**Kick-off: power window regulator, compact car front door**

Spares wholesalers want a replacement power window regulator for a common compact car: the unit inside the door that raises, lowers and holds the side glass, sold complete with motor and lead. It must bolt straight in. We plan 50,000 a year. It is a cheap spare, so cost matters a great deal.

**The door gives us**
- Six M6 bolts in the inner panel's flat face. Seen from the cabin, x horizontal and y along the stroke, in mm: (0, 0), (226, 0), (-103, -52), (-123, 52), (-220, -88), (-243, 34).
- Slots in that face, 6 mm wide and 10 mm high, centred at (-15, 0) and (241, 0), to hang the unit by while it is bolted.
- Two M6 glass bolts at x = -219 and 229, on two small raised pads 45 mm outboard of the panel's face. The door's guides steer the glass, which tilts up to 4° either way.
- The panel is open between and beyond the four left-hand bolts, out to x = -300 and y = -150, with 12 mm free behind the trim.
- A 12 V supply, fused at 25 A, on a two-pin connector that takes 6.3 mm blades. The switch swaps polarity; there is no sensor line.

**Targets**
- Glass of 4 kg, plus 40 N of seal drag.
- Stroke at least 420 mm, in 4 s or less.
- At least 250 N of push anywhere in the stroke, for frozen seals.
- Glass bolts level within 1°.
- Glass stays put with the power off.
- 20,000 closings, the motor stalling at both ends.
- Ten strokes in a row without cutting out.
- -30 to 80 °C, with rain running down inside the door. No rattle.
- Radio interference to CISPR 25.
- Mass 1.4 kg.

**Our means**
We have presses, injection moulding, machining, welding and assembly. Regular suppliers cover castings, forgings, sintered parts, rubber, extrusions, springs, cables, heat treatment, plating, paint, motors and fasteners.

---

**What the glass and the stalled motor ask**

1. Lifting takes 40 N of weight and 40 N of drag, 80 N in all. The hard case is the stall at each end of every stroke, so I size the steel for that.

**Getting a straight lift from six bolts**

2. I choose a cross-arm linkage.
   - A cable regulator needs a guide as long as the stroke. The door's bolts span only 140 mm that way, so a 420 mm guide would overhang them by 280 mm.
   - A single arm is lighter, but at mid-stroke its slider stands 182 mm from the middle of the glass. The guides would then have to resist 80 N x 0.182 m = 14.6 N m.
3. The main pivot goes at (-113, 0), midway between two plate bolts and in line with the short door rail. The lift arm is 300 mm long, and an equalizer crosses it at its middle. All four lengths from the crossing are 150 mm, which keeps the glass rail parallel to the door rail.
4. The arm swings 50.5° each way, for a stroke of 2 x 300 x sin 50.5° = 463 mm. A 250 mm arm would swing 57° for the required 420 mm and bring the glass rail's two sliders within 136 mm of each other, against 214 mm with a 300 mm arm at the same stroke. A 350 mm arm would reach x = 237 at mid-stroke, past the glass bolt at 229.
5. The equalizer is two pressings on opposite faces of the lift arm. The lower one passes under the main pivot and the upper one reaches the door rail, so both rails can pass at mid-stroke. A cup drawn in the upper half is the crossing's journal, which saves a pin.

**Enough push, and no running back**

6. A pinion of 9 teeth drives a sector cut from a 120-tooth gear, module 2, for 13.3 to 1. The motor unit is to give 9 N m at the stalled pinion. With 80% efficiency the arm gets 9 x 13.3 x 0.8 = 96 N m. That is 320 N on the glass at mid-stroke and 500 N at the ends.
7. Lifting takes about 2 N m at the pinion, where I expect 72 rpm. The 101° of swing is 3.74 pinion turns, or 3.1 s.
8. A single-start worm turns a 64-tooth wheel. Its lead angle is 5°, so friction above about 0.09 holds the glass. Two starts would give 10° and need twice that friction, which greased acetal on steel doesn't promise.
9. There is no counterbalance spring. The glass's weight asks only 40 x 0.3 / 13.3 = 0.9 N m of the pinion's 9.
10. Rubber blocks between worm wheel and pinion soften the shock when the glass or the sector's uncut end stops the drive.

**Arms that the offset balls try to twist**

11. At closing, the glass's middle is 118 mm from one slider and the sliders are 191 mm apart. The lift arm's ball takes 500 x 118 / 191 = 310 N, the equalizer's about 190 N, or 320 x 182 / 300 = 194 N at mid-stroke, with a peak of 203 N in between.
12. The lift arm's ball stands 15 mm off the sheet's middle. The pull along the arm, 240 N, bends the tip by 3.6 N m. A flat strip 20.6 mm wide then sees 262 MPa at 2 mm thick, but 728 MPa at 1.2 mm. I therefore use 2 mm S355, with ribs and turned edges. The equalizer halves are 1.5 mm S355, as their balls stand closer and carry less.
13. The main pivot takes 1,064 N from the teeth and 690 N from the arms. On a 17.8 mm journal, 5 mm of sheet sees 20 MPa. I choose punched holes and grease; their wear over 20,000 closings is still to be tested.
14. Five rivets on a 17.5 mm radius join sector and arm: 96 / (5 x 0.0175) = 1,100 N each from the torque, 52 MPa in shear.

**Quiet rails on curved glass**

15. Both rails are C sections, 19 x 10 mm, in 1.2 mm S355. Hooks on the door rail's ends hang in the panel's slots while the fitter starts the bolts. Ball studs of 10 mm let the glass rail tilt.
16. Acetal sliders snap over the balls, and the rail's walls then lock them on. Their sprung shoes press 0.15 mm into the rail, against rattle.
17. One end of each rail stays open until its last nut is fixed. That nut then keeps the sliders in. The glass rail's end notches have 2.5 mm corners to spare them from cracks.

**How each family is made at 50,000 a year**

- Base plate, arms and cover: blanked and drawn, pierced where they have holes, then zinc plated. This asks for sloped walls and generous radii.
- Rails and drive plate: progressive dies, with bend reliefs.
- Sector: 3 mm C45, fine-blanked, only the teeth hardened.
- Main pivot and ball studs: cold-headed, with soft ends for staking.
- Gear case: PBT-GF30, moulded with one side core; both bush seats are reamed.
- Worm wheel: moulded acetal, hobbed teeth. Sliders: moulded acetal.
- Damper: compression-moulded nitrile rubber, which stands the grease.
- Pinion and shaft: one sintered piece, with hardened teeth and a ground shaft.
- Bought: a suppressed 70 W motor with worm shaft, thermal cut-out and lead; plug, bushes, thrust insert and screw, O-ring, clip, rivets, nuts and screws.

**Order of assembly**

1. Clinch four nuts in the base plate.
2. Rivet the sector to the lift arm. Grease the crossing, pass the cup through and weld the equalizer halves together. Stake the ball studs.
3. Pass the main pivot up through arm, sector and plate, and stake it.
4. Fit the thrust insert and bushes in the gear case, then the motor. Set the thrust screw to 0.06 mm of float.
5. Add pinion and O-ring, wind in the worm wheel, then add damper, drive plate and clip. Grease the gears, then seal and crimp the cover.
6. Screw the gearmotor to the plate, with pinion and sector in mesh.
7. Snap on the sliders, feed on the greased rails and fix their last nuts.
8. Run each unit under load; check travel, current and stall force.

**Check against the brief**

| Target | Verdict |
|---|---|
| Door and glass bolts | Met: eight M6 threads on the given pattern, and a hook for each slot |
| Free depth 12 mm | Met: the motor stands 10 mm proud of the panel's face, within the opening |
| Stroke 420 mm | Met: 463 mm |
| 4 s | 3.1 s worked out; to be tested |
| Push 250 N | 320 N at the weakest point, or 280 N on the seals after the glass's weight, if the motor gives its 9 N m; to be tested |
| Level within 1° | 1 mm of play over 191 mm is 0.3°; the arms' bending adds to it, to be tested |
| Tilt 4° | Met: the balls allow 5° |
| Holding | 5° lead; to be tested with vibration |
| 20,000 closings | Missed if the door's bumper is under the glass, as explained below; otherwise to be tested |
| Ten strokes | To be tested. If all 70 W became heat for 31 s, 0.3 kg of motor would warm by about 16 °C; the stalls add to that |
| -30 to 80 °C, rain | Worm drive sealed; steel plated, but the pinion only blackened; to be tested |
| Rattle | To be tested |
| CISPR 25 | Chokes and capacitors in the motor, but an unscreened lead; to be tested |
| Supply | Two 6.3 mm blades, met; stall near 20 A, to be tested |
| Mass 1.4 kg | Missed: 1.62 kg. Arms of 1.2 mm sheet would save only about 0.1 kg of that. Question to the buyer before release: may this spare weigh 1.62 kg, or is 1.4 kg worth a higher price? |
| Cost | Not costed: before release we need suppliers' prices, and our press, mould and assembly costs at 50,000 a year |

**Where the margins are thin**

- The equalizer halves reach an estimated 330 MPa at a mid-stroke stall, against 355 MPa yield. An estimate can't carry a 7% margin: we must measure the strain before release, and use sheet thicker than 1.5 mm if it comes out higher.
- The pinion's flanks see about 2,000 MPa at stall, and the acetal wheel carries 350 N. Both need a stall test at 80 °C. First, the flank pressure must be set against the limit of hardened sintered steel, which I haven't done. If it is too high, the sector must be thicker than 3 mm or the pinion cut from case-hardening steel; if the wheel's teeth are too weak, they need a larger module.
- I estimate 43,000 closings for the glass rail's notches if the lower stop is the sector's end or a bumper under the rail's middle. A bumper under the glass itself reverses the load on the rail's ends and cuts that life heavily. Such a door needs its own life test. Before release we must see where our car's door has its bumper; if it is under the glass, the sector must stop the arm before the glass lands, within the 463 - 420 = 43 mm of spare stroke, less what the arm still has left above the closed glass. The model doesn't have this earlier stop yet: its sector still allows the full 463 mm.

design.py (build123d, millimetres) builds the pieces and their assembly, and ends with product, the parts list, where each made piece names the folder of its shop programs. Its other words: bodies: what moves as one, the first standing still; joins: how the copies of a body hold; joints: a tree, each at 0 in the pose drawn; stops: copies that meet at the end of a range; loops: pins that close a linkage; couples: gears, screws, belts and cables; cables: drawn only; order: each copy with the way it comes from, and how far; show: about six seconds of the product at work; stands: false if it is held, hung or bolted down; mounted: what a wall, door or bench holds; set: formed after fitting; part_of: the larger machine; carries: the load of its use; yearly: how many are made in a year; spec: the ratings, loads, sizes and flows of such a product; turn: leaves its place by turning; lead: screwed in along its way. Part 1 of 2:

FILE: design.py
"""Cross-arm power window regulator with its 12 V gearmotor, lying door side up."""
import math
from functools import cache

from build123d import *


# Linkage: the four lengths from the crossing are equal, so the glass rail stays parallel to the door rail
LINK, RIB_H, RIB_R = 150, 2.5, 2.6
ARM_FLANGE, EQUALIZER_FLANGE = (3, 60, 18.7, 6), (2.2, 35, 19.2, 11.5)  # beside the tips: height, slope, place across, angle to the arm
ARM_T, EQUALIZER_T = 2, 1.5
ARM_OUTLINE = [(2 * LINK + 9, 10.3, 10), (LINK, 23.5, 300), (-28, 28.9, 27)]  # x, half width, corner radius
ARM_PANEL_R, ARM_PANEL_W, ARM_TOOL_HOLE = (25.5, 21.2), (20, 13), 80  # raised panel: round pivot and crossing, inner and outer length
EQUALIZER_OUTLINE, EQUALIZER_RIB = [(LINK + 8, 10.3, 10), (LINK - 18, 13, 30), (0, 17.5, 0)], [(LINK - 10, 6.5, 6), (0, 9.5, 6)]
EQUALIZER_HEAD, EQUALIZER_BLEND, EQUALIZER_TOOL_HOLE, KEYHOLE_R, KEYHOLE_DEEP, WELL_R = 21, 200, 48, 17.5, 3.5, 18.5
CUP_D, CUP_DEEP, CUP_ROOT, CUP_HOLE_AT, CUP_HOLE = 24, 4.2, 0.6, -7.5, 3.5
SEAT_R, SEAT_DISH, LOWER_HEAD, CUP_PLAY, WELD_PLAY, BEARING_PLAY, END_PLAY = 20, 13.3, 22, 0.15, 0.15, 0.2, 0.1
PIVOT_STEM, PIVOT_HIGH, PIVOT_EDGE, TIP_HOLE, TOOL_HOLE = 14.5, 10, 0.8, 6, 6
PIVOT_D, PIVOT_SEAT, PIVOT_HEAD, PIVOT_HEAD_H, PIVOT_STAKE, PIVOT_STAKE_H = 18, 15, 25, 2, 17.5, 1.3

ARM_ANGLE, PLATE_ANGLE, DOOR_RAIL_ANGLE = 221.5, 30, 49
OPENING = 2 * (270 - ARM_ANGLE)  # between lift arm and equalizer, with the glass rail along y
GLASS_RAIL_AT, DOOR_RAIL_AT = -75, -11  # from the equalizer's slider to the rail's middle

# Sector and pinion: 13.3 to 1; 101 degrees of swing lift the glass 463 mm, in 3.1 s at 72 rpm; stalled, with 320 N at mid-stroke and 500 N at the ends
MODULE, SECTOR_TEETH, GAPS, SWING = 2, 120, 35, 50.5  # degrees each way until the pinion meets the uncut rim
PINION_TEETH, SHIFT, BACKLASH, PINION_D, PINION_W, SHAFT_D, SHAFT_L, SHAFT_PLAY = 9, 0.5, 0.1, 23.4, 5.5, 12, 21.4, 0.04
CENTRES, SECTOR_R = MODULE * (SECTOR_TEETH + PINION_TEETH) / 2, MODULE * (SECTOR_TEETH / 2 + 1 - SHIFT)
SECTOR_T, RIM_R, HUB_R, SPOKE, ARM_ON_SECTOR = 3, 104, 25, 12, 169
FAN = [(49.5, 22), (-60, -2)]  # the outer edges: direction, distance from the pivot
MIDDLE_SPOKE = [(HUB_R, 14, 0), (RIM_R + 1, 4, 0)]  # x, half width; it takes most of the torque
RIVETS, RIVET_D, RIVET_HOLE, RIVET_CIRCLE, RIVET_HEAD, RIVET_SINK = 5, 5, 5.2, 17.5, 8.6, 8.8  # sector to lift arm, holes to DIN 101; the heads lie under flush
SPLINE_D, SPLINE_W, SPLINES = 9, 3, 6
CLIP_GROOVE, CLIP_SLOT, CLIP_T = 8, 1.1, 1  # for a DIN 6799 clip

# Base plate: x from the main pivot to the pinion; corners are x, y, radius
PLATE_T, PLATE_DEEP, PLATE_SLOPE, PLATE_R = 1.5, 15, 68, 4
DISH_R, LEDGE_R, LEDGE, BOSS_R, BOSS_DEEP, BEAD_AT = 42.5, 32.5, 4.5, 23, 1.7, (106, 21)
TROUGH = [(0, -34, 12), (40, -25, 60), (70, -25, 70), (120, -48, 60), (215, -56, 12), (215, 62, 12), (112, 53, 30), (72, 25, 45), (40, 25, 60), (0, 34, 12)]
NOSE = [(36, 31, 30), (16, 45, 14), (10, 66, 11), (-14, 65, 11), (-10.5, 44, 2), (-15, 41, 1.5), (-22, 28.5, 1.5), (-35.5, 15, 30)]  # alike on both sides
MOTOR_END = [(70, -31, 50), (95, -49, 30), (108, -70, 12), (133, -70, 11), (133, -44, 2), (157, -22, 10), (164, 0, 10), (190, 5, 9), (190, 25, 9), (148, 28, 10),
             (132, 42, 4), (132, 55, 5), (137, 77, 10), (115, 78, 6), (88, 44, 60), (70, 31, 40)]
EARS = [(0, 53), (0, -53), (122, 66), (121, -58)]  # M6 door fixings
WINDOW_AT, WINDOW, SIGHT_AT, SIGHT_D = 53, (27, 13, 3), 88, 12
NUT_D, NUT_HOLE, SCREW_HOLE = 11, 8.7, 5.3  # for self-clinching nuts M6 and screws of 5

# Rails, sliders and ball studs
RAIL_W, RAIL_H, RAIL_T, RAIL_R, LIP = 19, 10, 1.2, 1, 2
BAND_W, BAND_H, BAND_R, BAND_SHORT = 12, 1, 3, 3  # the raised band along each rail's back, and how far it ends before the lips
GLASS_RAIL_L, GLASS_FIXINGS, GLASS_ENDS = 466, 448, (21, 33)  # M6 glass fixings; the open lengths at the ends
GLASS_NUT, GLASS_HOLE, STOP_W = 10, 7, 4  # square weld nuts and their holes; one nut and a tab of the wall stop the sliders
END_EDGE, END_WALL, END_R = 6.6, 6.5, 2.5  # there the glass rail keeps only its back and one wall; the notches have round corners
DOOR_FIXINGS, EAR_D = 226, 24  # M6 door fixings; their nuts stop the slider
EAR_GAP, EAR_PAD = 11.5, 21  # a bend relief between ear and wall, and a pad that brings the ear level with the band
HOOK_W, HOOK_AT, HOOK_L, HOOK_ANGLE = 7, 13, 3.5, 70
SLIDER_L, SLIDER_PLAY, CHEEK_RIB, CHEEK_R, CHEEK_GAP, JAW_W, BARB = 26, 0.1, 1.4, 6.6, 5, 4.4, 0.8
BOW_W, BOW_H, SHOE_X, SHOE_W, PRELOAD = 1.2, 1.8, 10, 2.4, 0.15  # the shoes are drawn free, PRELOAD into the rail's walls and lips
BALL_D, BALL_FLAT, NECK_D, NECK_R, NECK_TOP = 10, 3.2, 6, 1, 6
COLLAR_D, STUD_HEAD, STUD_HEAD_H = 14, 9, 1.4

# Gearbox: z from the base plate's floor, the worm along y; 64 to 1, and at 5 degrees of lead the worm holds the glass
WORM_MODULE, WHEEL_TEETH, WORM_D, WORM_BACKLASH = 0.8, 64, 9.2, 0.15
WHEEL_EXTRA = 0.25  # the acetal teeth are so much thicker than standard, and the steel thread thinner
LEAD_ANGLE = math.degrees(math.asin(WORM_MODULE / WORM_D))
WHEEL_MODULE = WORM_MODULE / math.cos(math.radians(LEAD_ANGLE))
WHEEL_R = WHEEL_MODULE * WHEEL_TEETH / 2
WORM_X, WORM_Z = WHEEL_R + WORM_D / 2, 10.5
CASE_R, CASE_H, WALL, DRAFT, MOTOR_Y, NOSE_Y, NOSE_R, TUBE_R = 31, 23, 2.5, 1, 49, -27, 6.5, 8.4
RIM_W, RIM_H = 3, 1  # round the socket's mouth
SOCKET = [(MOTOR_Y, 20.5, 0, 13.5), (36, 20.5, 0, 13.5), (26, 13.5, 6.5, 12.5), (21.5, 7, 0, 7)]  # y, half width, shift outward, height above the worm
FEET, FOOT_D, FOOT_H, FOOT_HOLE = [(-3, -34.5), (-3, 34.5), (51, 15)], 11, 15, 4.25
POST_D, POST_H, POST_BELOW, SPIGOT_D, SEAL_D, SEAL_H = 19, 16.1, 2.5, 30, 14.6, 2.1  # the O-ring is squeezed 12%
SLEEVE_D, SLEEVE_L, BUSH_FIT = 14, 15, 0.02  # the pinion's wrapped bush; both bushes' interference in the case
MOTOR_SCREWS, LUG_D, LUG_L, LUG_HOLE, PILOT_L = 23.5, 8, 15, 2.8, 3
BUSH_D, BUSH_BORE, BUSH_L, BUSH_Y = 8, 4, 6, -19
THRUST_D, DOME_R, END_FLOAT = 5, 12, 0.06  # an M5 set screw in the nose takes the worm's thrust and sets its float
INSERT_D, INSERT_L = 6, 6  # its brass heat-set insert, and the straight hole that this is melted into
WHEEL_Z, WHEEL_W, WEB, WHEEL_HUB, WHEEL_ROOM, WHEEL_RIB, DAMPER_H = 5, 11, 2.2, 24, 45, 2, 8.4
DRIVE_T, DRIVE_D, DOGS, DOG_X, DOG_W, DOG_H, DOG_R = 2, 44, 3, 17, 7.5, 6.5, 2
COVER_T, COVER_SKIRT, COVER_EDGE, POCKETS, POCKET_R, POCKET_RIB, POCKET_DEEP = 0.6, 3.5, 1.2, 6, 26.5, 4.5, 1.2
TABS, TAB_AT, TAB_ARC, TAB_ROOT, TAB_ANGLE, FLUTE = 3, 70, 10, 2, 40, 0.9  # the cover's skirt is crimped into flutes of the case
CAN_D, CAN_FLATS, CAN_L, CAP_L, TAIL_L, FLANGE_T, ARMATURE_D = 39, 29, 38, 12, 6, 1.5, 8
PLUG, PLUG_AT, PLUG_ANGLE, PINS = (33, 20, 11), (-161, 119, 39), 126, 7
SLEEVE = [((72, 197, 43), 210), ((10, 144, 42), 220), ((-77, 103, 41), 189), ((-146, 106, 39), 158)]  # point, heading

# Levels of the undersides, from the band on the back of the glass rail; the arms pass each other 2.3 apart or more
LOWER_Z, ARM_Z, BALL_Z = 13.5, 20, BAND_H + RAIL_H / 2
PANEL_Z = ARM_Z + RIB_H
SECTOR_Z = PANEL_Z + ARM_T
PLATE_Z = SECTOR_Z + SECTOR_T + END_PLAY + BOSS_DEEP
SHORT_REACH, LONG_REACH = LOWER_Z - BALL_Z, ARM_Z - BALL_Z
DOOR_BALL_Z = PLATE_Z + PLATE_T + PLATE_DEEP - BALL_Z  # all six door fixings lie in one plane
UPPER_Z = DOOR_BALL_Z - SHORT_REACH - EQUALIZER_T
RING_Z = (PANEL_Z - WELD_PLAY / 2, SECTOR_Z + WELD_PLAY / 2)  # the equalizer's two flat rings, under and on the lift arm
JOURNAL = SECTOR_T + ARM_T + 2 * END_PLAY
TEETH_Z, DRIVE_Z = -POST_BELOW - END_PLAY, POST_H + 2 * END_PLAY

LOW, HIGH = (Align.CENTER, Align.CENTER, Align.MIN), (Align.CENTER, Align.CENTER, Align.MAX)


def polar(radius, angle):
    return radius * math.cos(math.radians(angle)), radius * math.sin(math.radians(angle))


def spot(place, x=0, y=0, z=0):
    return list((place * Pos(x, y, z)).position)


def rounded(*corners):
    """A face through the corners (x, y, radius), taken anticlockwise."""
    with BuildSketch() as face:
        Polygon(*[corner[:2] for corner in corners], align=None)
        for x, y, radius in corners:
            if radius:
                fillet(face.vertices().sort_by_distance((x, y, 0))[0], radius)
    return face.sketch


def mirrored(corners):
    return [(x, -y, radius) for x, y, radius in reversed(corners)]


def both_sides(corners):
    return rounded(*corners, *mirrored(corners))


def below(height):
    return Solid.make_box(600, 300, 40, Plane((-100, -150, height - 40)))


def embossed(form, skin, outline, level, rise, slope, radius):
    """Raises or sinks a blended pad. All sizes hold in the middle of the sheet."""
    way, foot = math.copysign(1, rise), level + skin
    pad = extrude(offset(outline, way * skin * math.tan(math.radians(slope / 2)), mode=Mode.PRIVATE), abs(rise), taper=90 - slope, mode=Mode.PRIVATE)
    with BuildPart() as result:
        add(form)
        with Locations((0, 0, foot)):
            add(pad if rise > 0 else pad.mirror(Plane.XY), mode=Mode.ADD if rise > 0 else Mode.SUBTRACT)
        edges = result.edges(Select.LAST)
        for height, blend in ((foot + rise, radius + way * skin), (foot, radius - way * skin)):
            fillet([edge for edge in result.edges().filter_by_position(Axis.Z, height - 0.01, height + 0.01) if edge in edges], blend)
    return result.part


def pressing(form, thickness, plan):
    """The sheet between the two faces of a form, trimmed and pierced to its plan."""
    upper, lower = form(thickness / 2), form(-thickness / 2)
    with BuildPart() as sheet:
        extrude(plan, 30, both=True)
        add(upper, mode=Mode.INTERSECT)
        add(lower, mode=Mode.SUBTRACT)
    return sheet.part


def tooth_gap(module, teeth, shift, backlash):
    """One gap of a 20 degree involute gear, on +x, with a round root."""
    pressure, pitch = math.radians(20), module * teeth / 2
    base = pitch * math.cos(pressure)
    start, end = max(base, pitch - (0.95 - shift) * module), pitch + (1.1 + shift) * module
    half = (math.pi / 2 - 2 * shift * math.tan(pressure) + backlash / module) / teeth - math.tan(pressure) + pressure
    rolls = [(r, math.acos(base / r)) for r in (start + (end - start) * (k / 4) ** 1.5 for k in range(5))]
    flank = [polar(r, math.degrees(half + math.tan(roll) - roll)) for r, roll in rolls]
    with BuildSketch() as gap:
        with BuildLine():
            ThreePointArc(flank[:3])
            ThreePointArc(flank[2:])
            Line(flank[-1], (end + module, 0))
            mirror(about=Plane.XZ)
            ThreePointArc(flank[0], (pitch - (1.25 - shift) * module, 0), (flank[0][0], -flank[0][1]))
        make_face()
    return gap.sketch


# ---------------------------------------------------------------- base plate, sector and arms
@cache
def base_plate_form(skin):
    floor = PLATE_T / 2
    top, ledge = floor + PLATE_DEEP, floor + LEDGE
    dish = embossed(below(top + skin), skin, Circle(DISH_R), top, ledge - top, PLATE_SLOPE, PLATE_R)
    dish = embossed(dish, skin, Circle(LEDGE_R), ledge, -LEDGE, 60, 2 * PLATE_T)
    trough = embossed(below(top + skin), skin, rounded(*TROUGH), top, -PLATE_DEEP, PLATE_SLOPE, PLATE_R)
    form = embossed(dish & trough, skin, Circle(BOSS_R), floor, -BOSS_DEEP, 35, 2 * PLATE_T)  # the boss bears on the sector's hub
    form = embossed(form, skin, Pos(WINDOW_AT, 0) * RectangleRounded(WINDOW[0] + 8, WINDOW[1] + 8, 7), floor, 2, 45, 1.5 * PLATE_T)  # the window's rim
    return embossed(form, skin, Pos(BEAD_AT) * SlotOverall(24, 10, rotation=102), floor, 0.3 - BOSS_DEEP, 30, 1.5 * PLATE_T)  # the bead guides the sector's rim


def base_plate_plan():
    with BuildSketch() as plan:
        add(rounded(*NOSE, *mirrored(NOSE), *MOTOR_END))
        Circle(PIVOT_SEAT / 2, mode=Mode.SUBTRACT)
        with Locations(*EARS):
            Circle(NUT_HOLE / 2, mode=Mode.SUBTRACT)
        with Locations((WINDOW_AT, 0)):
            RectangleRounded(*WINDOW, mode=Mode.SUBTRACT)
        with Locations((SIGHT_AT, 0)):
            Circle(SIGHT_D / 2, mode=Mode.SUBTRACT)
        with Locations((CENTRES, 0)):  # seat of the gear case
            Circle(SPIGOT_D / 2 + 0.1, mode=Mode.SUBTRACT)
            with Locations(*FEET):
                Circle(SCREW_HOLE / 2, mode=Mode.SUBTRACT)
    return plan.sketch


def make_base_plate():
    return pressing(base_plate_form, PLATE_T, base_plate_plan())


def fan(inset):
    """The wedge between the sector's outer edges."""
    upper, lower = (Rot(0, 0, angle) * Pos(0, side - math.copysign(inset, side)) for angle, side in FAN)
    return rounded(*[(*spot(edge, x, 0, 0)[:2], 0) for edge, x in ((lower, 0), (lower, CENTRES), (Pos(), 2 * CENTRES), (upper, CENTRES), (upper, 0))])


@cache
def sector_plan():
    with BuildSketch() as windows:
        Circle(RIM_R)
        add(fan(SPOKE), mode=Mode.INTERSECT)
        Circle(HUB_R + SPOKE, mode=Mode.SUBTRACT)
        add(both_sides(MIDDLE_SPOKE[::-1]), rotation=9, mode=Mode.SUBTRACT)
        fillet(windows.vertices(), 4)
    with BuildSketch() as plan:
        Circle(SECTOR_R)
        add(fan(0), mode=Mode.INTERSECT)
        Circle(HUB_R)
        fillet([v for v in plan.vertices() if v.Y < 0 < v.X < RIM_R * 0.7 or v.X < 0 < v.Y - 1], 7)
        fillet(plan.vertices().sort_by(Axis.Y)[-1], 2)
        add(windows.sketch, mode=Mode.SUBTRACT)
        Circle(PIVOT_D / 2, mode=Mode.SUBTRACT)
        with PolarLocations(0, GAPS, -(GAPS - 1) * 180 / SECTOR_TEETH, GAPS * 360 / SECTOR_TEETH):
            add(tooth_gap(MODULE, SECTOR_TEETH, -SHIFT, BACKLASH), mode=Mode.SUBTRACT)
    return plan.sketch


def rivet_places(angle=0):
    return [polar(RIVET_CIRCLE, angle + 360 * n / RIVETS) for n in range(RIVETS)]


def make_sector():
    with BuildPart() as sector:
        extrude(sector_plan(), SECTOR_T)
        with Locations((0, 0, SECTOR_T)), Locations(*rivet_places(ARM_ON_SECTOR)):
            CounterSinkHole(RIVET_HOLE / 2, RIVET_SINK / 2, counter_sink_angle=90)
    return sector.part


def with_flanges(form, skin, thickness, tip, flange, way=1):
    """Turns the edges beside an arm's tip; they carry the stud's bending moment past the end of the rib."""
    rise, slope, across, angle = flange
    for side in (1, -1):
        form = embossed(form, skin, Pos(tip - 3, side * across) * RectangleRounded(50, 20, 6, rotation=-side * angle), thickness / 2, way * rise, slope, RIB_R)
    return form


@cache
def lift_arm_form(skin):
    with BuildSketch() as panel:
        Circle(ARM_PANEL_R[0])
        with Locations((LINK, 0)):
            Circle(ARM_PANEL_R[1])
        with Locations((LINK / 2, 0)):
            Rectangle(LINK, ARM_PANEL_W[0])
        with Locations((1.5 * LINK - 5, 0)):
            SlotOverall(LINK - 10, ARM_PANEL_W[1])
        fillet([v for v in panel.vertices() if 0 < v.X < 1.5 * LINK and abs(v.Y) > 1], 45)
    form = embossed(below(ARM_T / 2 + skin), skin, panel.sketch, ARM_T / 2, RIB_H, 40, RIB_R)
    return with_flanges(form, skin, ARM_T, 2 * LINK, ARM_FLANGE)


def lift_arm_plan(stock=0):
    with BuildSketch() as plan:
        add(both_sides(ARM_OUTLINE))
        for x, d in ((0, PIVOT_D), (ARM_TOOL_HOLE, TOOL_HOLE), (LINK, CUP_D - stock), (2 * LINK, TIP_HOLE)):
            with Locations((x, 0)):
                Circle(d / 2, mode=Mode.SUBTRACT)
        with Locations(*rivet_places()):
            Circle(RIVET_HOLE / 2, mode=Mode.SUBTRACT)
    return plan.sketch


def make_lift_arm():
    sheet = pressing(lift_arm_form, ARM_T, lift_arm_plan())
    with BuildPart() as arm:
        add(sheet)
        with Locations((LINK, 0, RIB_H + ARM_T)):
            Cone(CUP_D / 2, CUP_D / 2 + CUP_ROOT, CUP_ROOT, align=HIGH, mode=Mode.SUBTRACT)  # clears the root of the cup
    return arm.part


def keyhole(corners, radius, blend):
    with BuildSketch() as outline:
        add(both_sides(corners))
        Circle(radius)
        fillet([v for v in outline.vertices() if 0 < v.X < radius and abs(v.Y) > 1], blend)
    return outline.sketch


def equalizer_plan(head, *more_holes):
    with BuildSketch() as plan:
        add(keyhole(EQUALIZER_OUTLINE, head, EQUALIZER_BLEND))  # a long blend, where the arm is bent most
        for x, d in ((EQUALIZER_TOOL_HOLE, TOOL_HOLE), (LINK, TIP_HOLE), *more_holes):
            with Locations((x, 0)):
                Circle(d / 2, mode=Mode.SUBTRACT)
    return plan.sketch


def upper_equalizer_plan():
    return equalizer_plan(EQUALIZER_HEAD, (CUP_HOLE_AT, CUP_HOLE))


def lower_equalizer_plan():
    return equalizer_plan(LOWER_HEAD)


@cache
def upper_equalizer_form(skin):
    """The well's flat floor bears on the lift arm; the cup in it is the crossing's journal."""
    middle, deep = EQUALIZER_T / 2, UPPER_Z - RING_Z[1]
    rib = embossed(below(middle + skin), skin, keyhole(EQUALIZER_RIB, KEYHOLE_R, KEYHOLE_R), middle, -KEYHOLE_DEEP, 50, RIB_R)
    well = embossed(below(middle + skin), skin, Circle(WELL_R), middle, -deep, 78, 2)
    well = embossed(well, skin, Circle((CUP_D - CUP_PLAY) / 2 - middle), middle - deep, -CUP_DEEP, 90, CUP_ROOT + middle)
    return with_flanges(rib & well, skin, EQUALIZER_T, LINK, EQUALIZER_FLANGE, -1)


def make_upper_equalizer():
    return pressing(upper_equalizer_form, EQUALIZER_T, upper_equalizer_plan())


@cache
def lower_equalizer_form(skin):
    """The seat's flat ring bears under the lift arm; the cup is welded in its dished middle"""
    middle, high = EQUALIZER_T / 2, RING_Z[0] - LOWER_Z - EQUALIZER_T
    rib = embossed(below(middle + skin), skin, both_sides(EQUALIZER_RIB), middle, RIB_H, 50, RIB_R)
    seat = embossed(below(middle + skin), skin, Circle(SEAT_R), middle, high, 76, 2.2)
    seat = embossed(seat, skin, Circle(SEAT_DISH), middle + high, RING_Z[1] - CUP_DEEP - RING_Z[0], 50, 2.2)
    return with_flanges(rib + seat, skin, EQUALIZER_T, LINK, EQUALIZER_FLANGE)


def make_lower_equalizer():
    return pressing(lower_equalizer_form, EQUALIZER_T, lower_equalizer_plan())


def make_main_pivot():
    """Its shoulder, on z = 0, is staked against the base plate; sector and lift arm turn on its greased journal."""
    with BuildPart() as pivot:
        Cylinder((PIVOT_D - BEARING_PLAY) / 2, JOURNAL, align=HIGH)
        with Locations((0, 0, -JOURNAL)):
            Cylinder(PIVOT_HEAD / 2, PIVOT_HEAD_H, align=HIGH)
        Cylinder(PIVOT_SEAT / 2, PLATE_T, align=LOW)
        with Locations((0, 0, PLATE_T)):
            Cylinder(PIVOT_STEM / 2, PIVOT_HIGH, align=LOW)
            Cylinder(PIVOT_STAKE / 2, PIVOT_STAKE_H, align=LOW)  # a hollow punch shaves this ring down from the stem
        fillet([pivot.edges().sort_by(Axis.Z)[end] for end in (0, -1)], PIVOT_EDGE)
    return pivot.part

# ---------------------------------------------------------------- ball studs, sliders and rails
def ball_stud(reach, grip):
    """Seat on z = 0, the ball's centre reach below it; riveted through a sheet as thick as grip."""
    with BuildPart() as stud:
        with BuildSketch(Plane.XZ) as half:
            with Locations((0, -reach)):
                Circle(BALL_D / 2)
            for d, low, high in ((NECK_D, -reach, 0), (COLLAR_D, NECK_TOP - reach, 0), (TIP_HOLE, 0, grip), (STUD_HEAD, grip, grip + STUD_HEAD_H)):
                with Locations((0, low)):
                    Rectangle(d, high - low, align=(Align.CENTER, Align.MIN))
            with Locations((0, -reach - BALL_FLAT)):
                Rectangle(COLLAR_D, 2 * reach, align=Align.MIN, mode=Mode.INTERSECT)
            fillet([v for v in half.vertices() if abs(v.X - NECK_D / 2) < 0.01 and v.Y < -1], NECK_R)
            fillet(half.vertices().group_by(Axis.Y)[-1].sort_by(Axis.X)[-1], 0.9)
        revolve()
    return stud.part

def make_long_ball_stud():
    return ball_stud(LONG_REACH, ARM_T)


def make_short_ball_stud():
    return ball_stud(SHORT_REACH, EQUALIZER_T)


CHANNEL_W, CHANNEL_H = RAIL_W - 2 * RAIL_T, RAIL_H - 2 * RAIL_T
SOCKET_R, MOUTH_R, SHOE_Y = BALL_D / 2 + 0.02, BALL_D / 2 - BARB, (CHANNEL_W - SHOE_W) / 2 + PRELOAD


def make_slider():
    """About the ball's centre. Two cheeks spring over the ball, and the rail's walls then lock them on it; two bows press four shoes into the rail."""
    with BuildPart() as slider:
        with BuildSketch(Plane.YZ):
            RectangleRounded(CHANNEL_W - 2 * SLIDER_PLAY, CHANNEL_H - 2 * SLIDER_PLAY, RAIL_R)
        extrude(amount=2.5 * CHEEK_RIB, both=True)
        Cylinder(CHEEK_R, CHANNEL_H - 2 * SLIDER_PLAY)
        Box(SLIDER_L, CHEEK_GAP, CHANNEL_H, mode=Mode.SUBTRACT)
        with GridLocations(2 * CHEEK_RIB, 2 * (SHOE_Y + BOW_W / 2), 2, 2):
            Box(CHEEK_RIB, 2 * BOW_W, CHANNEL_H, mode=Mode.SUBTRACT)  # grease pockets between three ribs keep the walls even
        with BuildSketch():
            add(both_sides([(SHOE_X, SHOE_Y + BOW_W / 2, 0), (-SHOE_X, SHOE_Y + BOW_W / 2, 0)]))
            with BuildLine():
                arch = ThreePointArc((SHOE_X, -SHOE_Y - BOW_W / 2), (SLIDER_L / 2, 0), (SHOE_X, SHOE_Y + BOW_W / 2))
                Line(arch @ 1, arch @ 0)
            make_face()
            mirror(about=Plane.YZ)
            offset(amount=-BOW_W, kind=Kind.INTERSECTION, mode=Mode.SUBTRACT)
        extrude(amount=BOW_H / 2, both=True)
        with BuildSketch(Plane.XY.offset(-BOW_H / 2)) as shoes:
            with GridLocations(2 * SHOE_X, 2 * SHOE_Y, 2, 2):
                Rectangle(SHOE_W, SHOE_W)
            chamfer(shoes.vertices(), 0.4)  # lead-in
        extrude(amount=(BOW_H + CHANNEL_H) / 2 + SLIDER_PLAY + PRELOAD)
        chamfer(slider.edges().group_by(Axis.Z)[-1], 0.6 * RAIL_R)
        with Locations((0, 0, BOW_H / 2)), GridLocations(SLIDER_L - BOW_H, 0, 2, 1):
            Box(BOW_H, SHOE_W, CHANNEL_H / 2, align=HIGH)  # noses that meet the rail's stops
        Sphere(SOCKET_R, mode=Mode.SUBTRACT)
        Cylinder(MOUTH_R, RAIL_H, mode=Mode.SUBTRACT)
        with Locations((0, 0, CHANNEL_H / 2)):
            Cone(MOUTH_R, MOUTH_R + 0.5, 0.5, align=HIGH, mode=Mode.SUBTRACT)  # lead-in
        for way, mode in ((-1, Mode.INTERSECT), (1, Mode.SUBTRACT)):  # open below the jaws, and above the seats beside them
            with BuildSketch():
                Circle(SOCKET_R)
                Rectangle(JAW_W, CHANNEL_W, mode=mode)
            extrude(amount=way * RAIL_H, mode=Mode.SUBTRACT)
    return slider.part


def rail_section():
    bend = RAIL_R + RAIL_T / 2
    with BuildSketch() as section:
        with BuildLine():
            back = Line((0, RAIL_T / 2), (RAIL_W / 2 - RAIL_R - RAIL_T, RAIL_T / 2))
            heel = JernArc(back @ 1, back % 1, bend, 90)
            wall = PolarLine(heel @ 1, RAIL_H - 2 * (RAIL_R + RAIL_T), 90)
            turn = JernArc(wall @ 1, wall % 1, bend, 90)
            PolarLine(turn @ 1, LIP, 180)
        trace(line_width=RAIL_T)
        mirror(about=Plane.YZ)
    return section.sketch


GLASS_LIPS = (GLASS_ENDS[0] - GLASS_RAIL_L / 2, GLASS_RAIL_L / 2 - GLASS_ENDS[1])
DOOR_LIPS = DOOR_FIXINGS / 2 - EAR_GAP


DOOR_BAND_L = 2 * (DOOR_LIPS - BAND_SHORT)
GLASS_BAND_AT, GLASS_BAND_L = sum(GLASS_LIPS) / 2, (GLASS_LIPS[1] - GLASS_LIPS[0] - 3 * BAND_SHORT) / 2  # in two lengths


def press_out(outlines):
    """Embosses the back of the rail that is being built."""
    for level, mode in ((0, Mode.ADD), (RAIL_T, Mode.SUBTRACT)):
        extrude(Pos(0, 0, level) * outlines, -BAND_H, taper=45, mode=mode)


def make_glass_rail():
    with BuildPart() as rail:
        with BuildSketch(Plane.YZ):
            add(rail_section())
        extrude(amount=GLASS_RAIL_L / 2, both=True)
        for plane, edge in ((Plane.XY, END_EDGE), (Plane.XZ, END_WALL)):
            with BuildSketch(plane):
                for end, side in zip(GLASS_LIPS, (Align.MAX, Align.MIN)):
                    with Locations((end, edge)):
                        RectangleRounded(GLASS_RAIL_L, RAIL_W, END_R, align=(side, Align.MIN))
            extrude(amount=RAIL_W, both=True, mode=Mode.SUBTRACT)  # notches that open the ends
        with BuildSketch(Plane.XY.offset(RAIL_H / 2)):
            with BuildLine():
                turn = JernArc((GLASS_LIPS[1], (RAIL_W - RAIL_T) / 2), (1, 0), RAIL_R + RAIL_T / 2, -90)
                PolarLine(turn @ 1, CHANNEL_W / 2 - RAIL_R, -90)
            trace(line_width=RAIL_T)
        extrude(amount=STOP_W / 2, both=True)  # tab that stops the sliders where the lips end
        with BuildSketch(mode=Mode.PRIVATE) as band, Locations((GLASS_BAND_AT, 0)), GridLocations(GLASS_BAND_L + BAND_SHORT, 0, 2, 1):
            RectangleRounded(GLASS_BAND_L, BAND_W, BAND_R)
        press_out(band.sketch)
        with GridLocations(GLASS_FIXINGS, 0, 2, 1):
            Hole(GLASS_HOLE / 2, RAIL_H)
    return rail.part


def make_door_rail():
    bend = RAIL_R + RAIL_T / 2
    with BuildPart() as rail:
        with BuildSketch():
            with Locations((DOOR_FIXINGS / 2, 0)):
                Circle(EAR_D / 2)
                Rectangle(2 * HOOK_AT, HOOK_W)
            Rectangle(DOOR_FIXINGS, 2 * END_EDGE)
        extrude(amount=RAIL_T)
        with BuildSketch(Plane.XZ):
            with BuildLine():
                turn = JernArc((DOOR_FIXINGS / 2 + HOOK_AT, RAIL_T / 2), (1, 0), bend, -HOOK_ANGLE)
                PolarLine(turn @ 1, HOOK_L, -HOOK_ANGLE)
            trace(line_width=RAIL_T)
        extrude(amount=HOOK_W / 2, both=True)  # hook that hangs the rail in the door panel
        mirror(about=Plane.YZ)
        with BuildSketch(Plane.YZ):
            add(rail_section())
        extrude(amount=DOOR_LIPS, both=True)
        with BuildSketch(mode=Mode.PRIVATE) as band:
            RectangleRounded(DOOR_BAND_L, BAND_W, BAND_R)
            with GridLocations(DOOR_FIXINGS, 0, 2, 1):
                Circle(EAR_PAD / 2)
        press_out(band.sketch)
        with GridLocations(DOOR_FIXINGS, 0, 2, 1):
            Hole(NUT_HOLE / 2, RAIL_H)
    return rail.part


# ---------------------------------------------------------------- gearbox
WORM_AXIS = Plane((WORM_X, 0, WORM_Z), x_dir=(-1, 0, 0), z_dir=(0, 1, 0))


def socket_outline(half, shift, top, wall=0):
    """Across the motor's socket; its sides lean in from the parting."""
    bottom, lean = min(WORM_Z, top), 0.4
    corners = [(half, 0, 0), (half - lean, top, 1), (lean - half, top, 1), (-half, 0, 0), (lean - half, -bottom, 1), (half - lean, -bottom, 1)]
    return rounded(*[(x - math.copysign(wall, x) - shift, z - math.copysign(wall, z) * corner, corner * (5.5 - wall)) for x, z, corner in corners])


def socket_section(y, *sizes):
    return WORM_AXIS.offset(y) * socket_outline(*sizes)


def about_worm(*corners):
    with BuildPart() as turned:
        with BuildSketch(Plane(WORM_AXIS.origin)):
            add(rounded((0, corners[0][1], 0), *corners, (0, corners[-1][1], 0)))
        revolve(axis=Axis(WORM_AXIS.origin, WORM_AXIS.z_dir))
    return turned.part


@cache
def case_body():
    """The gear case before it is cored."""
    outer_x, outer_y = FEET[-1]
    with BuildPart() as body:
        with BuildSketch(Plane.XZ):
            add(rounded((0, 0, 0), (CASE_R - 0.1, 0, 2), (CASE_R + 0.1, WORM_Z, 0), (CASE_R, CASE_H - COVER_SKIRT, 0), (CASE_R, CASE_H, COVER_EDGE), (0, CASE_H, 0)))
        revolve()
        Cylinder(SPIGOT_D / 2, PLATE_T, align=HIGH)  # takes the pinion's side load into the base plate
        Cone(POST_D / 2 - 0.05, POST_D / 2, POST_BELOW, align=HIGH)  # brings the pinion's bush close to the mesh
        add(about_worm((NOSE_R, NOSE_Y, 1.5), (NOSE_R, BUSH_Y + BUSH_L / 2, 0), (TUBE_R, BUSH_Y + BUSH_L, 0), (TUBE_R + 0.3, SOCKET[1][0] - 4, 0)))
        loft([socket_section(*row) for row in SOCKET], ruled=True)
        extrude(socket_section(MOTOR_Y, SOCKET[0][1] + RIM_H, 0, SOCKET[0][3] + RIM_H), -RIM_W)
        with BuildSketch(WORM_AXIS.offset(MOTOR_Y)):
            with GridLocations(2 * MOTOR_SCREWS - LUG_D / 2, 0, 2, 1):
                SlotCenterToCenter(LUG_D / 2, LUG_D)  # lugs for the motor's screws
        extrude(amount=-LUG_L)
        with BuildSketch(Plane.XY.offset(WORM_Z)) as feet:
            with Locations(*FEET):
                Circle(FOOT_D / 2)
            with Locations((outer_x, outer_y)):
                Rectangle(outer_x - WORM_X, WALL, align=(Align.MAX, Align.CENTER))  # rib to the worm's tube
        extrude(feet.sketch, FOOT_H - WORM_Z, taper=DRAFT)
        extrude(feet.sketch, -WORM_Z, taper=DRAFT)
        with BuildSketch(Plane.XY.offset(WORM_Z)):
            Polygon((WORM_X, -outer_y), (outer_x, outer_y - 3), (outer_x - 3, SOCKET[2][0] + 2), (WORM_X, SOCKET[2][0]), align=None)  # web
        extrude(amount=WALL / 2, both=True)
    return body.part


@cache
def case_rooms(stock):
    """What is cored from above, from below and from the motor's side; stock is left for the reamer"""
    with BuildPart() as tub:
        with BuildSketch(Plane.XZ):
            post, rim, seat = POST_D / 2, CASE_R - WALL, WHEEL_Z - END_PLAY
            add(rounded((0, CASE_H, 0), (0, POST_H - SEAL_H, 0), (SEAL_D / 2, POST_H - SEAL_H, 0), (SEAL_D / 2, POST_H - 0.5, 0), (SEAL_D / 2 + 0.3, POST_H, 0),
                        (post - 0.1, POST_H, 0), (post, seat, 0), (post + 1.5, seat, 0), (post + 1.5, WALL, 0.6), (rim - 0.3, WALL, 1), (rim, CASE_H, 0)))
        revolve()
    with BuildPart() as holes:
        Cylinder(SPIGOT_D / 2 - WALL, PLATE_T, align=HIGH)
        Cone(POST_D / 2 - 0.05, POST_D / 2, POST_BELOW, align=HIGH, mode=Mode.SUBTRACT)
        with Locations((0, 0, -POST_BELOW)):
            if stock:
                Cone(SLEEVE_D / 2 - 0.2, SLEEVE_D / 2 - 0.4, SLEEVE_L, align=LOW)
            else:
                Cylinder((SLEEVE_D - BUSH_FIT) / 2, SLEEVE_L, align=LOW)
                with Locations((0, 0, SLEEVE_L)):
                    Cone(SLEEVE_D / 2 - 0.1, SHAFT_D / 2, 0.5, align=LOW)  # the drill's point
        Cylinder(SHAFT_D / 2 + 0.2, POST_H - SEAL_H, align=LOW)
        with Locations(*FEET):
            Cone(FOOT_HOLE / 2 + 0.06, FOOT_HOLE / 2 - 0.06, FOOT_H, align=LOW)
    with BuildPart() as side:
        seat, bore = (BUSH_D - BUSH_FIT) / 2, TUBE_R - WALL
        if stock:
            bush_seat = [(INSERT_D / 2, BUSH_Y, 0), (seat - 0.2, BUSH_Y, 0), (seat - 0.1, BUSH_Y + BUSH_L, 0)]
        else:
            bush_seat = [(INSERT_D / 2, BUSH_Y - 0.5, 0), (seat - 0.1, BUSH_Y, 0), (seat, BUSH_Y, 0), (seat, BUSH_Y + BUSH_L, 0)]  # reamed, with the drill's point behind it
        add(about_worm((INSERT_D / 2, NOSE_Y, 0), *bush_seat, (bore, BUSH_Y + BUSH_L + 2, 0), (bore + 0.45, SOCKET[1][0] + 2, 0)))
        loft([socket_section(y + back, *sizes, WALL + draft) for (y, *sizes), back, draft in zip(SOCKET, (0, 1, 1.5, 3), (-0.15, 0, 0.15, 0.15))], ruled=True)
        with Locations(WORM_AXIS.offset(MOTOR_Y)), GridLocations(2 * MOTOR_SCREWS, 0, 2, 1):
            Cone(LUG_HOLE / 2 - 0.05, LUG_HOLE / 2 + 0.05, LUG_L - 2.5, align=HIGH)
    return tub.part, holes.part, side.part


def at_tabs(section, arc):
    """A section in the x-z plane, swept through arc at each of the cover's tabs."""
    piece = revolve(section, Axis.Z, arc, mode=Mode.PRIVATE)
    return [Rot(0, 0, TAB_AT + 360 * n / TABS - arc / 2) * piece for n in range(TABS)]


def case_flutes():
    roof, out = CASE_H - TAB_ROOT - 0.12, 1 / math.tan(math.radians(TAB_ANGLE))
    section = rounded((CASE_R - FLUTE - 0.2, 0, 0), (CASE_R + 1, 0, 0), (CASE_R + 1, roof, 0), (CASE_R, roof, 0), (CASE_R - FLUTE, roof - FLUTE * out, 0))
    return at_tabs(Plane.XZ * section, TAB_ARC + 2)


def make_gear_case(stock=False):
    with BuildPart() as case:
        add(case_body())
        add([*case_rooms(stock), *case_flutes()], mode=Mode.SUBTRACT)
    return case.part


@cache
def cover_form(skin):
    with BuildSketch() as pockets:
        Circle(POCKET_R)
        with PolarLocations(0, POCKETS // 2, 30, 180):
            Rectangle(2 * CASE_R, POCKET_RIB, mode=Mode.SUBTRACT)
        fillet(pockets.vertices(), 2.5)
    form = embossed(below(-6 + skin), skin, Circle(CASE_R + COVER_T / 2), -6, 6 + COVER_T / 2, 90, COVER_EDGE + COVER_T / 2)
    for outline in (*pockets.faces(), Circle(3.2)):
        form = embossed(form, skin, outline, COVER_T / 2, -POCKET_DEEP, 50, 0.9)
    return form


def make_cover(crimped=True):
    outside, inside = cover_form(COVER_T / 2), cover_form(-COVER_T / 2)
    with BuildSketch(Plane.XZ) as tab:
        with BuildLine():
            turn = JernArc((CASE_R + COVER_T / 2, -TAB_ROOT), (0, -1), COVER_T, -TAB_ANGLE)
            PolarLine(turn @ 1, COVER_SKIRT - TAB_ROOT - turn.length, -90 - TAB_ANGLE)
        trace(line_width=COVER_T)
    skirt = Plane.XZ * Pos(CASE_R, -TAB_ROOT) * Rectangle(4 * COVER_T, COVER_SKIRT, align=(Align.CENTER, Align.MAX))
    with BuildPart() as cover:
        add(outside)
        add(inside, mode=Mode.SUBTRACT)
        split(bisect_by=Plane.XY.offset(-COVER_SKIRT))
        if crimped:
            add(at_tabs(skirt, TAB_ARC), mode=Mode.SUBTRACT)
            add(at_tabs(tab.sketch, TAB_ARC))
    return cover.part


def wheel_blank():
    with BuildPart() as blank:
        with BuildSketch(Plane.XZ):
            bore, hub, room, tip = POST_D / 2 + 0.12, WHEEL_HUB / 2, WHEEL_ROOM / 2, WHEEL_R + WORM_MODULE
            add(rounded((bore, 0, 0), (tip - 0.05, 0, 0), (tip + 0.05, WHEEL_W, 0), (room + 0.1, WHEEL_W, 0), (room, WEB, 0.5), (hub, WEB, 0.5), (hub - 0.1, WHEEL_W, 0), (bore - 0.1, WHEEL_W, 0)))
        revolve()
        with BuildSketch(Plane.XY.offset(WEB)):
            with PolarLocations((hub + room) / 2, DOGS, 180 / DOGS):
                Rectangle(room - hub + 2, WHEEL_RIB)
        extrude(amount=DOG_H, taper=0.5)
    return blank.part


def make_worm_wheel():
    twist = math.degrees(WHEEL_W * math.tan(math.radians(LEAD_ANGLE)) / WHEEL_R)
    with BuildSketch() as teeth:
        Circle(WHEEL_R + WORM_MODULE)
        with PolarLocations(0, WHEEL_TEETH, -twist / 2):
            add(tooth_gap(WHEEL_MODULE, WHEEL_TEETH, 0, -WHEEL_EXTRA), mode=Mode.SUBTRACT)
    with BuildPart() as wheel:
        add(Solid.extrude_linear_with_rotation(teeth.face(), (0, 0, 0), (0, 0, WHEEL_W), twist))
        Cylinder(WHEEL_ROOM / 2 + 1, WHEEL_W, align=LOW, mode=Mode.SUBTRACT)
        add(wheel_blank() & Cylinder(WHEEL_ROOM / 2 + 1, WHEEL_W, align=LOW, mode=Mode.PRIVATE))
    return wheel.part


def make_damper():
    """Six blocks, linked over the wheel's ribs and under the drive plate's dogs."""
    with BuildPart() as damper:
        Cylinder(WHEEL_ROOM / 2 - 0.8, DAMPER_H, align=LOW)
        Cylinder(WHEEL_HUB / 2 + 0.8, DAMPER_H, align=LOW, mode=Mode.SUBTRACT)
        with PolarLocations(DOG_X, DOGS, 180 / DOGS):
            Box(12, WHEEL_RIB, DOG_H + 0.2, align=LOW, mode=Mode.SUBTRACT)
        with PolarLocations(DOG_X, DOGS):
            with Locations((0, 0, DAMPER_H)):
                Box(12, DRIVE_T, DOG_H, align=HIGH, mode=Mode.SUBTRACT)
                Box(12, DRIVE_T + 4, 1.5, align=HIGH, mode=Mode.SUBTRACT)  # room for the dog's bend
    return damper.part


def spline_section(outer, play=0):
    with BuildSketch() as section:
        with PolarLocations(0, SPLINES // 2, 0, 180):
            Rectangle(SHAFT_D + 1, SPLINE_W + play)
        Circle((outer + play) / 2, mode=Mode.INTERSECT)
        Circle((SPLINE_D + play) / 2)
        fillet(section.vertices(), 0.5)
    return section.sketch


DOG_ROOT = DRIVE_T / 2 + DOG_R


def drive_plate_plan():
    inner, outer, relief = DOG_X - DOG_W / 2, DOG_X + DOG_W / 2, DOG_ROOT + DRIVE_T
    with BuildSketch() as plan:
        Circle(DRIVE_D / 2)
        with PolarLocations(0, DOGS):
            add(rounded((inner - 2.2, -10, 1), (DRIVE_D, -10, 0), (DRIVE_D, relief, 0), (outer, relief, 0), (outer, DOG_ROOT, 0),
                        (inner, DOG_ROOT, 0), (inner, relief, 1), (inner - 2.2, relief, 1)), mode=Mode.SUBTRACT)  # the notch that a dog is bent from
        add(spline_section(SHAFT_D - SHAFT_PLAY, 0.1), mode=Mode.SUBTRACT)
    return plan.sketch


def make_drive_plate():
    with BuildPart() as dog:
        with BuildSketch(Plane.YZ.offset(DOG_X)):
            with BuildLine():
                turn = JernArc((DOG_ROOT, DRIVE_T / 2), (-1, 0), DOG_ROOT, 90)
                PolarLine(turn @ 1, DOG_H - DOG_R, -90)
            trace(line_width=DRIVE_T)
        extrude(amount=DOG_W / 2, both=True)
    with BuildPart() as plate:
        extrude(drive_plate_plan(), DRIVE_T)
        with PolarLocations(0, DOGS):
            add(dog.part)
    return plate.part


def pinion_section():
    with BuildSketch() as section:
        Circle(PINION_D / 2)
        with PolarLocations(0, PINION_TEETH):
            add(tooth_gap(MODULE, PINION_TEETH, SHIFT, BACKLASH), mode=Mode.SUBTRACT)
    return section.sketch


def make_pinion():
    with BuildPart() as pinion:
        with Locations((0, 0, TEETH_Z)):
            add(extrude(pinion_section(), PINION_W, dir=(0, 0, -1), mode=Mode.PRIVATE))
            Cylinder((SHAFT_D - SHAFT_PLAY) / 2, DRIVE_Z - TEETH_Z, align=LOW)
        extrude(spline_section(SHAFT_D - SHAFT_PLAY), SHAFT_L, dir=(0, 0, 1))
        with BuildSketch(Plane.XY.offset(DRIVE_Z + DRIVE_T)):
            Circle(SHAFT_D)
            Circle(CLIP_GROOVE / 2, mode=Mode.SUBTRACT)
        extrude(amount=CLIP_SLOT, mode=Mode.SUBTRACT)
    return pinion.part


# ---------------------------------------------------------------- bought parts; the motor's lie along z from its flange
def can_section():
    with BuildSketch() as section:
        Circle(CAN_D / 2)
        Rectangle(CAN_D + 1, CAN_FLATS, mode=Mode.INTERSECT)
        fillet(section.vertices(), 2)
    return section.sketch


def make_motor_can():
    with BuildPart() as can:
        extrude(can_section(), CAN_L)
        with BuildSketch():
            RectangleRounded(2 * SOCKET[0][1], CAN_FLATS, 7)  # closes the gear case's socket
            SlotCenterToCenter(2 * MOTOR_SCREWS, LUG_D)
            with GridLocations(2 * MOTOR_SCREWS, 0, 2, 1):
                Circle(1.9, mode=Mode.SUBTRACT)
        extrude(amount=FLANGE_T)
        extrude(socket_outline(*SOCKET[0][1:], WALL - 0.1), -PILOT_L)  # the front bearing plate centres the motor in the socket
        Cylinder(ARMATURE_D / 2 + 0.03, 2 * (CAN_L - 2), mode=Mode.SUBTRACT)  # the motor's own thrust pad lies at the tail
    return can.part


def make_brush_cap():
    with BuildPart() as cap:
        extrude(can_section(), CAP_L)
    return cap.part


def make_motor_end():
    with BuildPart() as end:
        extrude(can_section(), TAIL_L)
        fillet(end.edges().group_by(Axis.Z)[-1], 1.8)
        Cylinder(7, TAIL_L + 3, align=LOW)  # tail bearing
    return end.part

def make_armature():
    """The armature's shaft with its rolled single-start worm, z = 0 at the wheel's centre."""
    lead, slope = math.pi * WHEEL_MODULE, math.tan(math.radians(20))
    outer, root = WORM_D / 2 + WORM_MODULE, WORM_D / 2 - 1.25 * WORM_MODULE
    flank = [(r, lead / 4 + (WHEEL_EXTRA + WORM_BACKLASH) / 2 + (r - WORM_D / 2) * slope) for r in (root, outer + 0.2)]
    with BuildPart() as groove:
        with BuildSketch(Plane.XZ):
            Polygon(*[(r, -z) for r, z in flank], *reversed(flank), align=None)
        sweep(path=Helix(lead, lead, WORM_D / 2, mode=Mode.PRIVATE), is_frenet=True)
    with BuildPart() as shaft:
        Cylinder(outer, 7 * lead, rotation=(0, 0, 90))
        for turn in range(-4, 5):
            with Locations((0, 0, (turn - 0.5) * lead)):
                add(groove.part, mode=Mode.SUBTRACT)
        with Locations((0, 0, 3.5 * lead)):
            Cylinder(ARMATURE_D / 2, MOTOR_Y + CAN_L - 2 - END_FLOAT / 2 - 3.5 * lead, align=LOW)
        Cylinder(BUSH_BORE / 2 + 1, -BUSH_Y - BUSH_L - 0.5, align=HIGH)  # this shoulder stays clear of the bush
        with BuildSketch(Plane.XZ) as tip:
            with Locations((0, BUSH_Y + END_FLOAT / 2 + DOME_R)):
                Circle(DOME_R)  # the domed end runs on the thrust screw
            Rectangle(BUSH_BORE / 2 - 0.015, -BUSH_Y, align=(Align.MIN, Align.MAX), mode=Mode.INTERSECT)
            fillet(tip.vertices().group_by(Axis.X)[-1].sort_by(Axis.Y)[0], 0.4)
        revolve()
    return shaft.part

def make_bush(bore, outside, length):
    with BuildPart() as bush:
        Cylinder(outside / 2, length, align=LOW)
        Hole(bore / 2)
        chamfer(bush.edges().filter_by(GeomType.CIRCLE), 0.2)
    return bush.part


def make_thrust_screw():
    """Set screw with a flat point, ISO 4026; z = 0 at its socket."""
    with BuildPart() as screw:
        Cylinder(THRUST_D / 2, BUSH_Y - NOSE_Y, align=HIGH)
        chamfer(screw.edges().sort_by(Axis.Z)[0], 0.5)
        with BuildSketch():
            RegularPolygon(THRUST_D / 4, 6, major_radius=False)
        extrude(amount=-3, mode=Mode.SUBTRACT)
    return screw.part


def make_thrust_insert():
    """Heat-set M5 insert, drawn at the size of its hole; z = 0 at its mouth."""
    with BuildPart() as insert:
        Cylinder(INSERT_D / 2, INSERT_L, align=HIGH)
        Hole(THRUST_D / 2)
    return insert.part


def make_rivet():
    """Countersunk rivet as set, swollen to fill its holes; z = 0 on the sector's face."""
    sunk, grip = (RIVET_SINK - RIVET_HEAD) / 2, SECTOR_T + ARM_T
    with BuildPart() as rivet:
        with Locations((0, 0, -sunk)):
            Cone(RIVET_HOLE / 2, RIVET_HEAD / 2, (RIVET_HEAD - RIVET_HOLE) / 2, align=HIGH)
            Cylinder(RIVET_HOLE / 2, grip - sunk, align=HIGH)
        with Locations((0, 0, -grip)):
            Cylinder(0.8 * RIVET_D, 0.4 * RIVET_D, align=HIGH)
        fillet(rivet.edges().sort_by(Axis.Z)[0], 0.8)
    return rivet.part


def make_blade():
    with BuildPart() as blade:
        with Locations((13, 0)):
            Box(24, 0.8, 6.3)  # 6.3 mm flat terminal, DIN 46244
        with Locations((10, 0)):
            Box(3, 2, 3)  # locking lance
    return blade.part


def make_plug():
    length, width, height = PLUG
    with BuildPart() as plug:
        with Locations((length / 2, 0)):
            Box(length, width, height)
        fillet(plug.edges().filter_by(Axis.X), 1.5)
        with Locations((length, 0)):
            Box(length, width - 2.4, height - 2.4, mode=Mode.SUBTRACT)  # shroud
        with Locations((length * 0.6, 0, height / 2)):
            with GridLocations(0, PINS, 1, 2):
                Box(length * 0.8, 1.2, 2.5, align=LOW)  # guides of the latch
            Box(4, 4, 1.8, align=LOW)
        with GridLocations(0, PINS, 1, 2):
            Box(10, 4.5, 7, mode=Mode.SUBTRACT)
            add(make_blade(), mode=Mode.SUBTRACT)
    return plug.part


def make_door_nut():
    """Self-clinching M6 nut: body on z = 0, shank down in the sheet."""
    with BuildPart() as nut:
        Cylinder(NUT_D / 2, 4, align=LOW)
        Cylinder(NUT_HOLE / 2, 0.9, align=HIGH)
        Hole(3)
    return nut.part


def make_glass_nut():
    """Square M6 weld nut with a collar, its four corner projections melted down."""
    with BuildPart() as nut:
        Box(GLASS_NUT, GLASS_NUT, 2.5, align=LOW)
        fillet(nut.edges().filter_by(Axis.Z), 1.2)
        Cylinder(4.5, 6, align=LOW)
        Hole(3)
    return nut.part


def make_screw(d, length, point):
    """Thread-forming pan head screw with a cross recess."""
    with BuildPart() as screw:
        Cylinder(0.95 * d, 0.8 * d, align=LOW)
        fillet(screw.edges().sort_by(Axis.Z)[-1], 0.35 * d)
        with Locations((0, 0, 0.8 * d)), PolarLocations(0, 2, 0, 180):
            Box(d, 0.2 * d, 0.45 * d, align=HIGH, mode=Mode.SUBTRACT)
        Cylinder(d / 2, length - point, align=HIGH)
        with Locations((0, 0, -length)):
            Cone(d / 2 - point / 2, d / 2, point, align=LOW)
    return screw.part


def make_clip():
    with BuildPart() as clip:
        with BuildSketch():
            Circle(CLIP_GROOVE)
            Circle(CLIP_GROOVE / 2, mode=Mode.SUBTRACT)
            Rectangle(CLIP_GROOVE, 0.82 * CLIP_GROOVE, align=(Align.MIN, Align.CENTER), mode=Mode.SUBTRACT)
        extrude(amount=CLIP_T)
    return clip.part


def make_o_ring():
    with BuildPart() as ring:
        Torus((SHAFT_D + 1.5) / 2, 1.5 / 2)
    return ring.part


# ---------------------------------------------------------------- places
def at(point, z, angle=0, flip=False):
    return Location((point[0], point[1], z)) * Rot(0, 0, angle) * Rot(180 * flip, 0, 0)


EQUALIZER_ANGLE = ARM_ANGLE + OPENING
LIFT = ARM_ANGLE - ARM_ON_SECTOR - PLATE_ANGLE  # the lift arm's angle from mid-stroke
RATIO = SECTOR_TEETH / PINION_TEETH
CROSSING, ARM_TIP = polar(LINK, ARM_ANGLE), polar(2 * LINK, ARM_ANGLE)
GLASS_TIP, DOOR_TIP = (ARM_TIP[0], 0), (0, ARM_TIP[1])
PLATE = at((0, 0), PLATE_Z, PLATE_ANGLE)
CASE = PLATE * Pos(CENTRES, 0, PLATE_T)
WORM = CASE * WORM_AXIS.location
MOTOR = WORM * Pos(0, 0, MOTOR_Y)
PINION_ANGLE = 180 + 180 / PINION_TEETH - LIFT * RATIO
PINION = CASE * Rot(0, 0, PINION_ANGLE)
GLASS_RAIL = at(GLASS_TIP, BAND_H, 90) * Pos(GLASS_RAIL_AT, 0)
DOOR_RAIL = at(DOOR_TIP, DOOR_BALL_Z + RAIL_H / 2, DOOR_RAIL_ANGLE, True) * Pos(DOOR_RAIL_AT, 0)
DOOR_NUTS = [*[PLATE * at(ear, PLATE_DEEP, flip=True) for ear in EARS], *[DOOR_RAIL * Pos(end * DOOR_FIXINGS / 2, 0, RAIL_T - BAND_H) for end in (-1, 1)]]
PLUG_PLACE = at(PLUG_AT, PLUG_AT[2], PLUG_ANGLE)

if __name__ == "__main__":
    slider, short_stud, door_nut, glass_nut, blade = make_slider(), make_short_ball_stud(), make_door_nut(), make_glass_nut(), make_blade()
    case_screw, motor_screw, rivet = make_screw(5, 16, 0.4), make_screw(3.5, 13, 2.8), make_rivet()
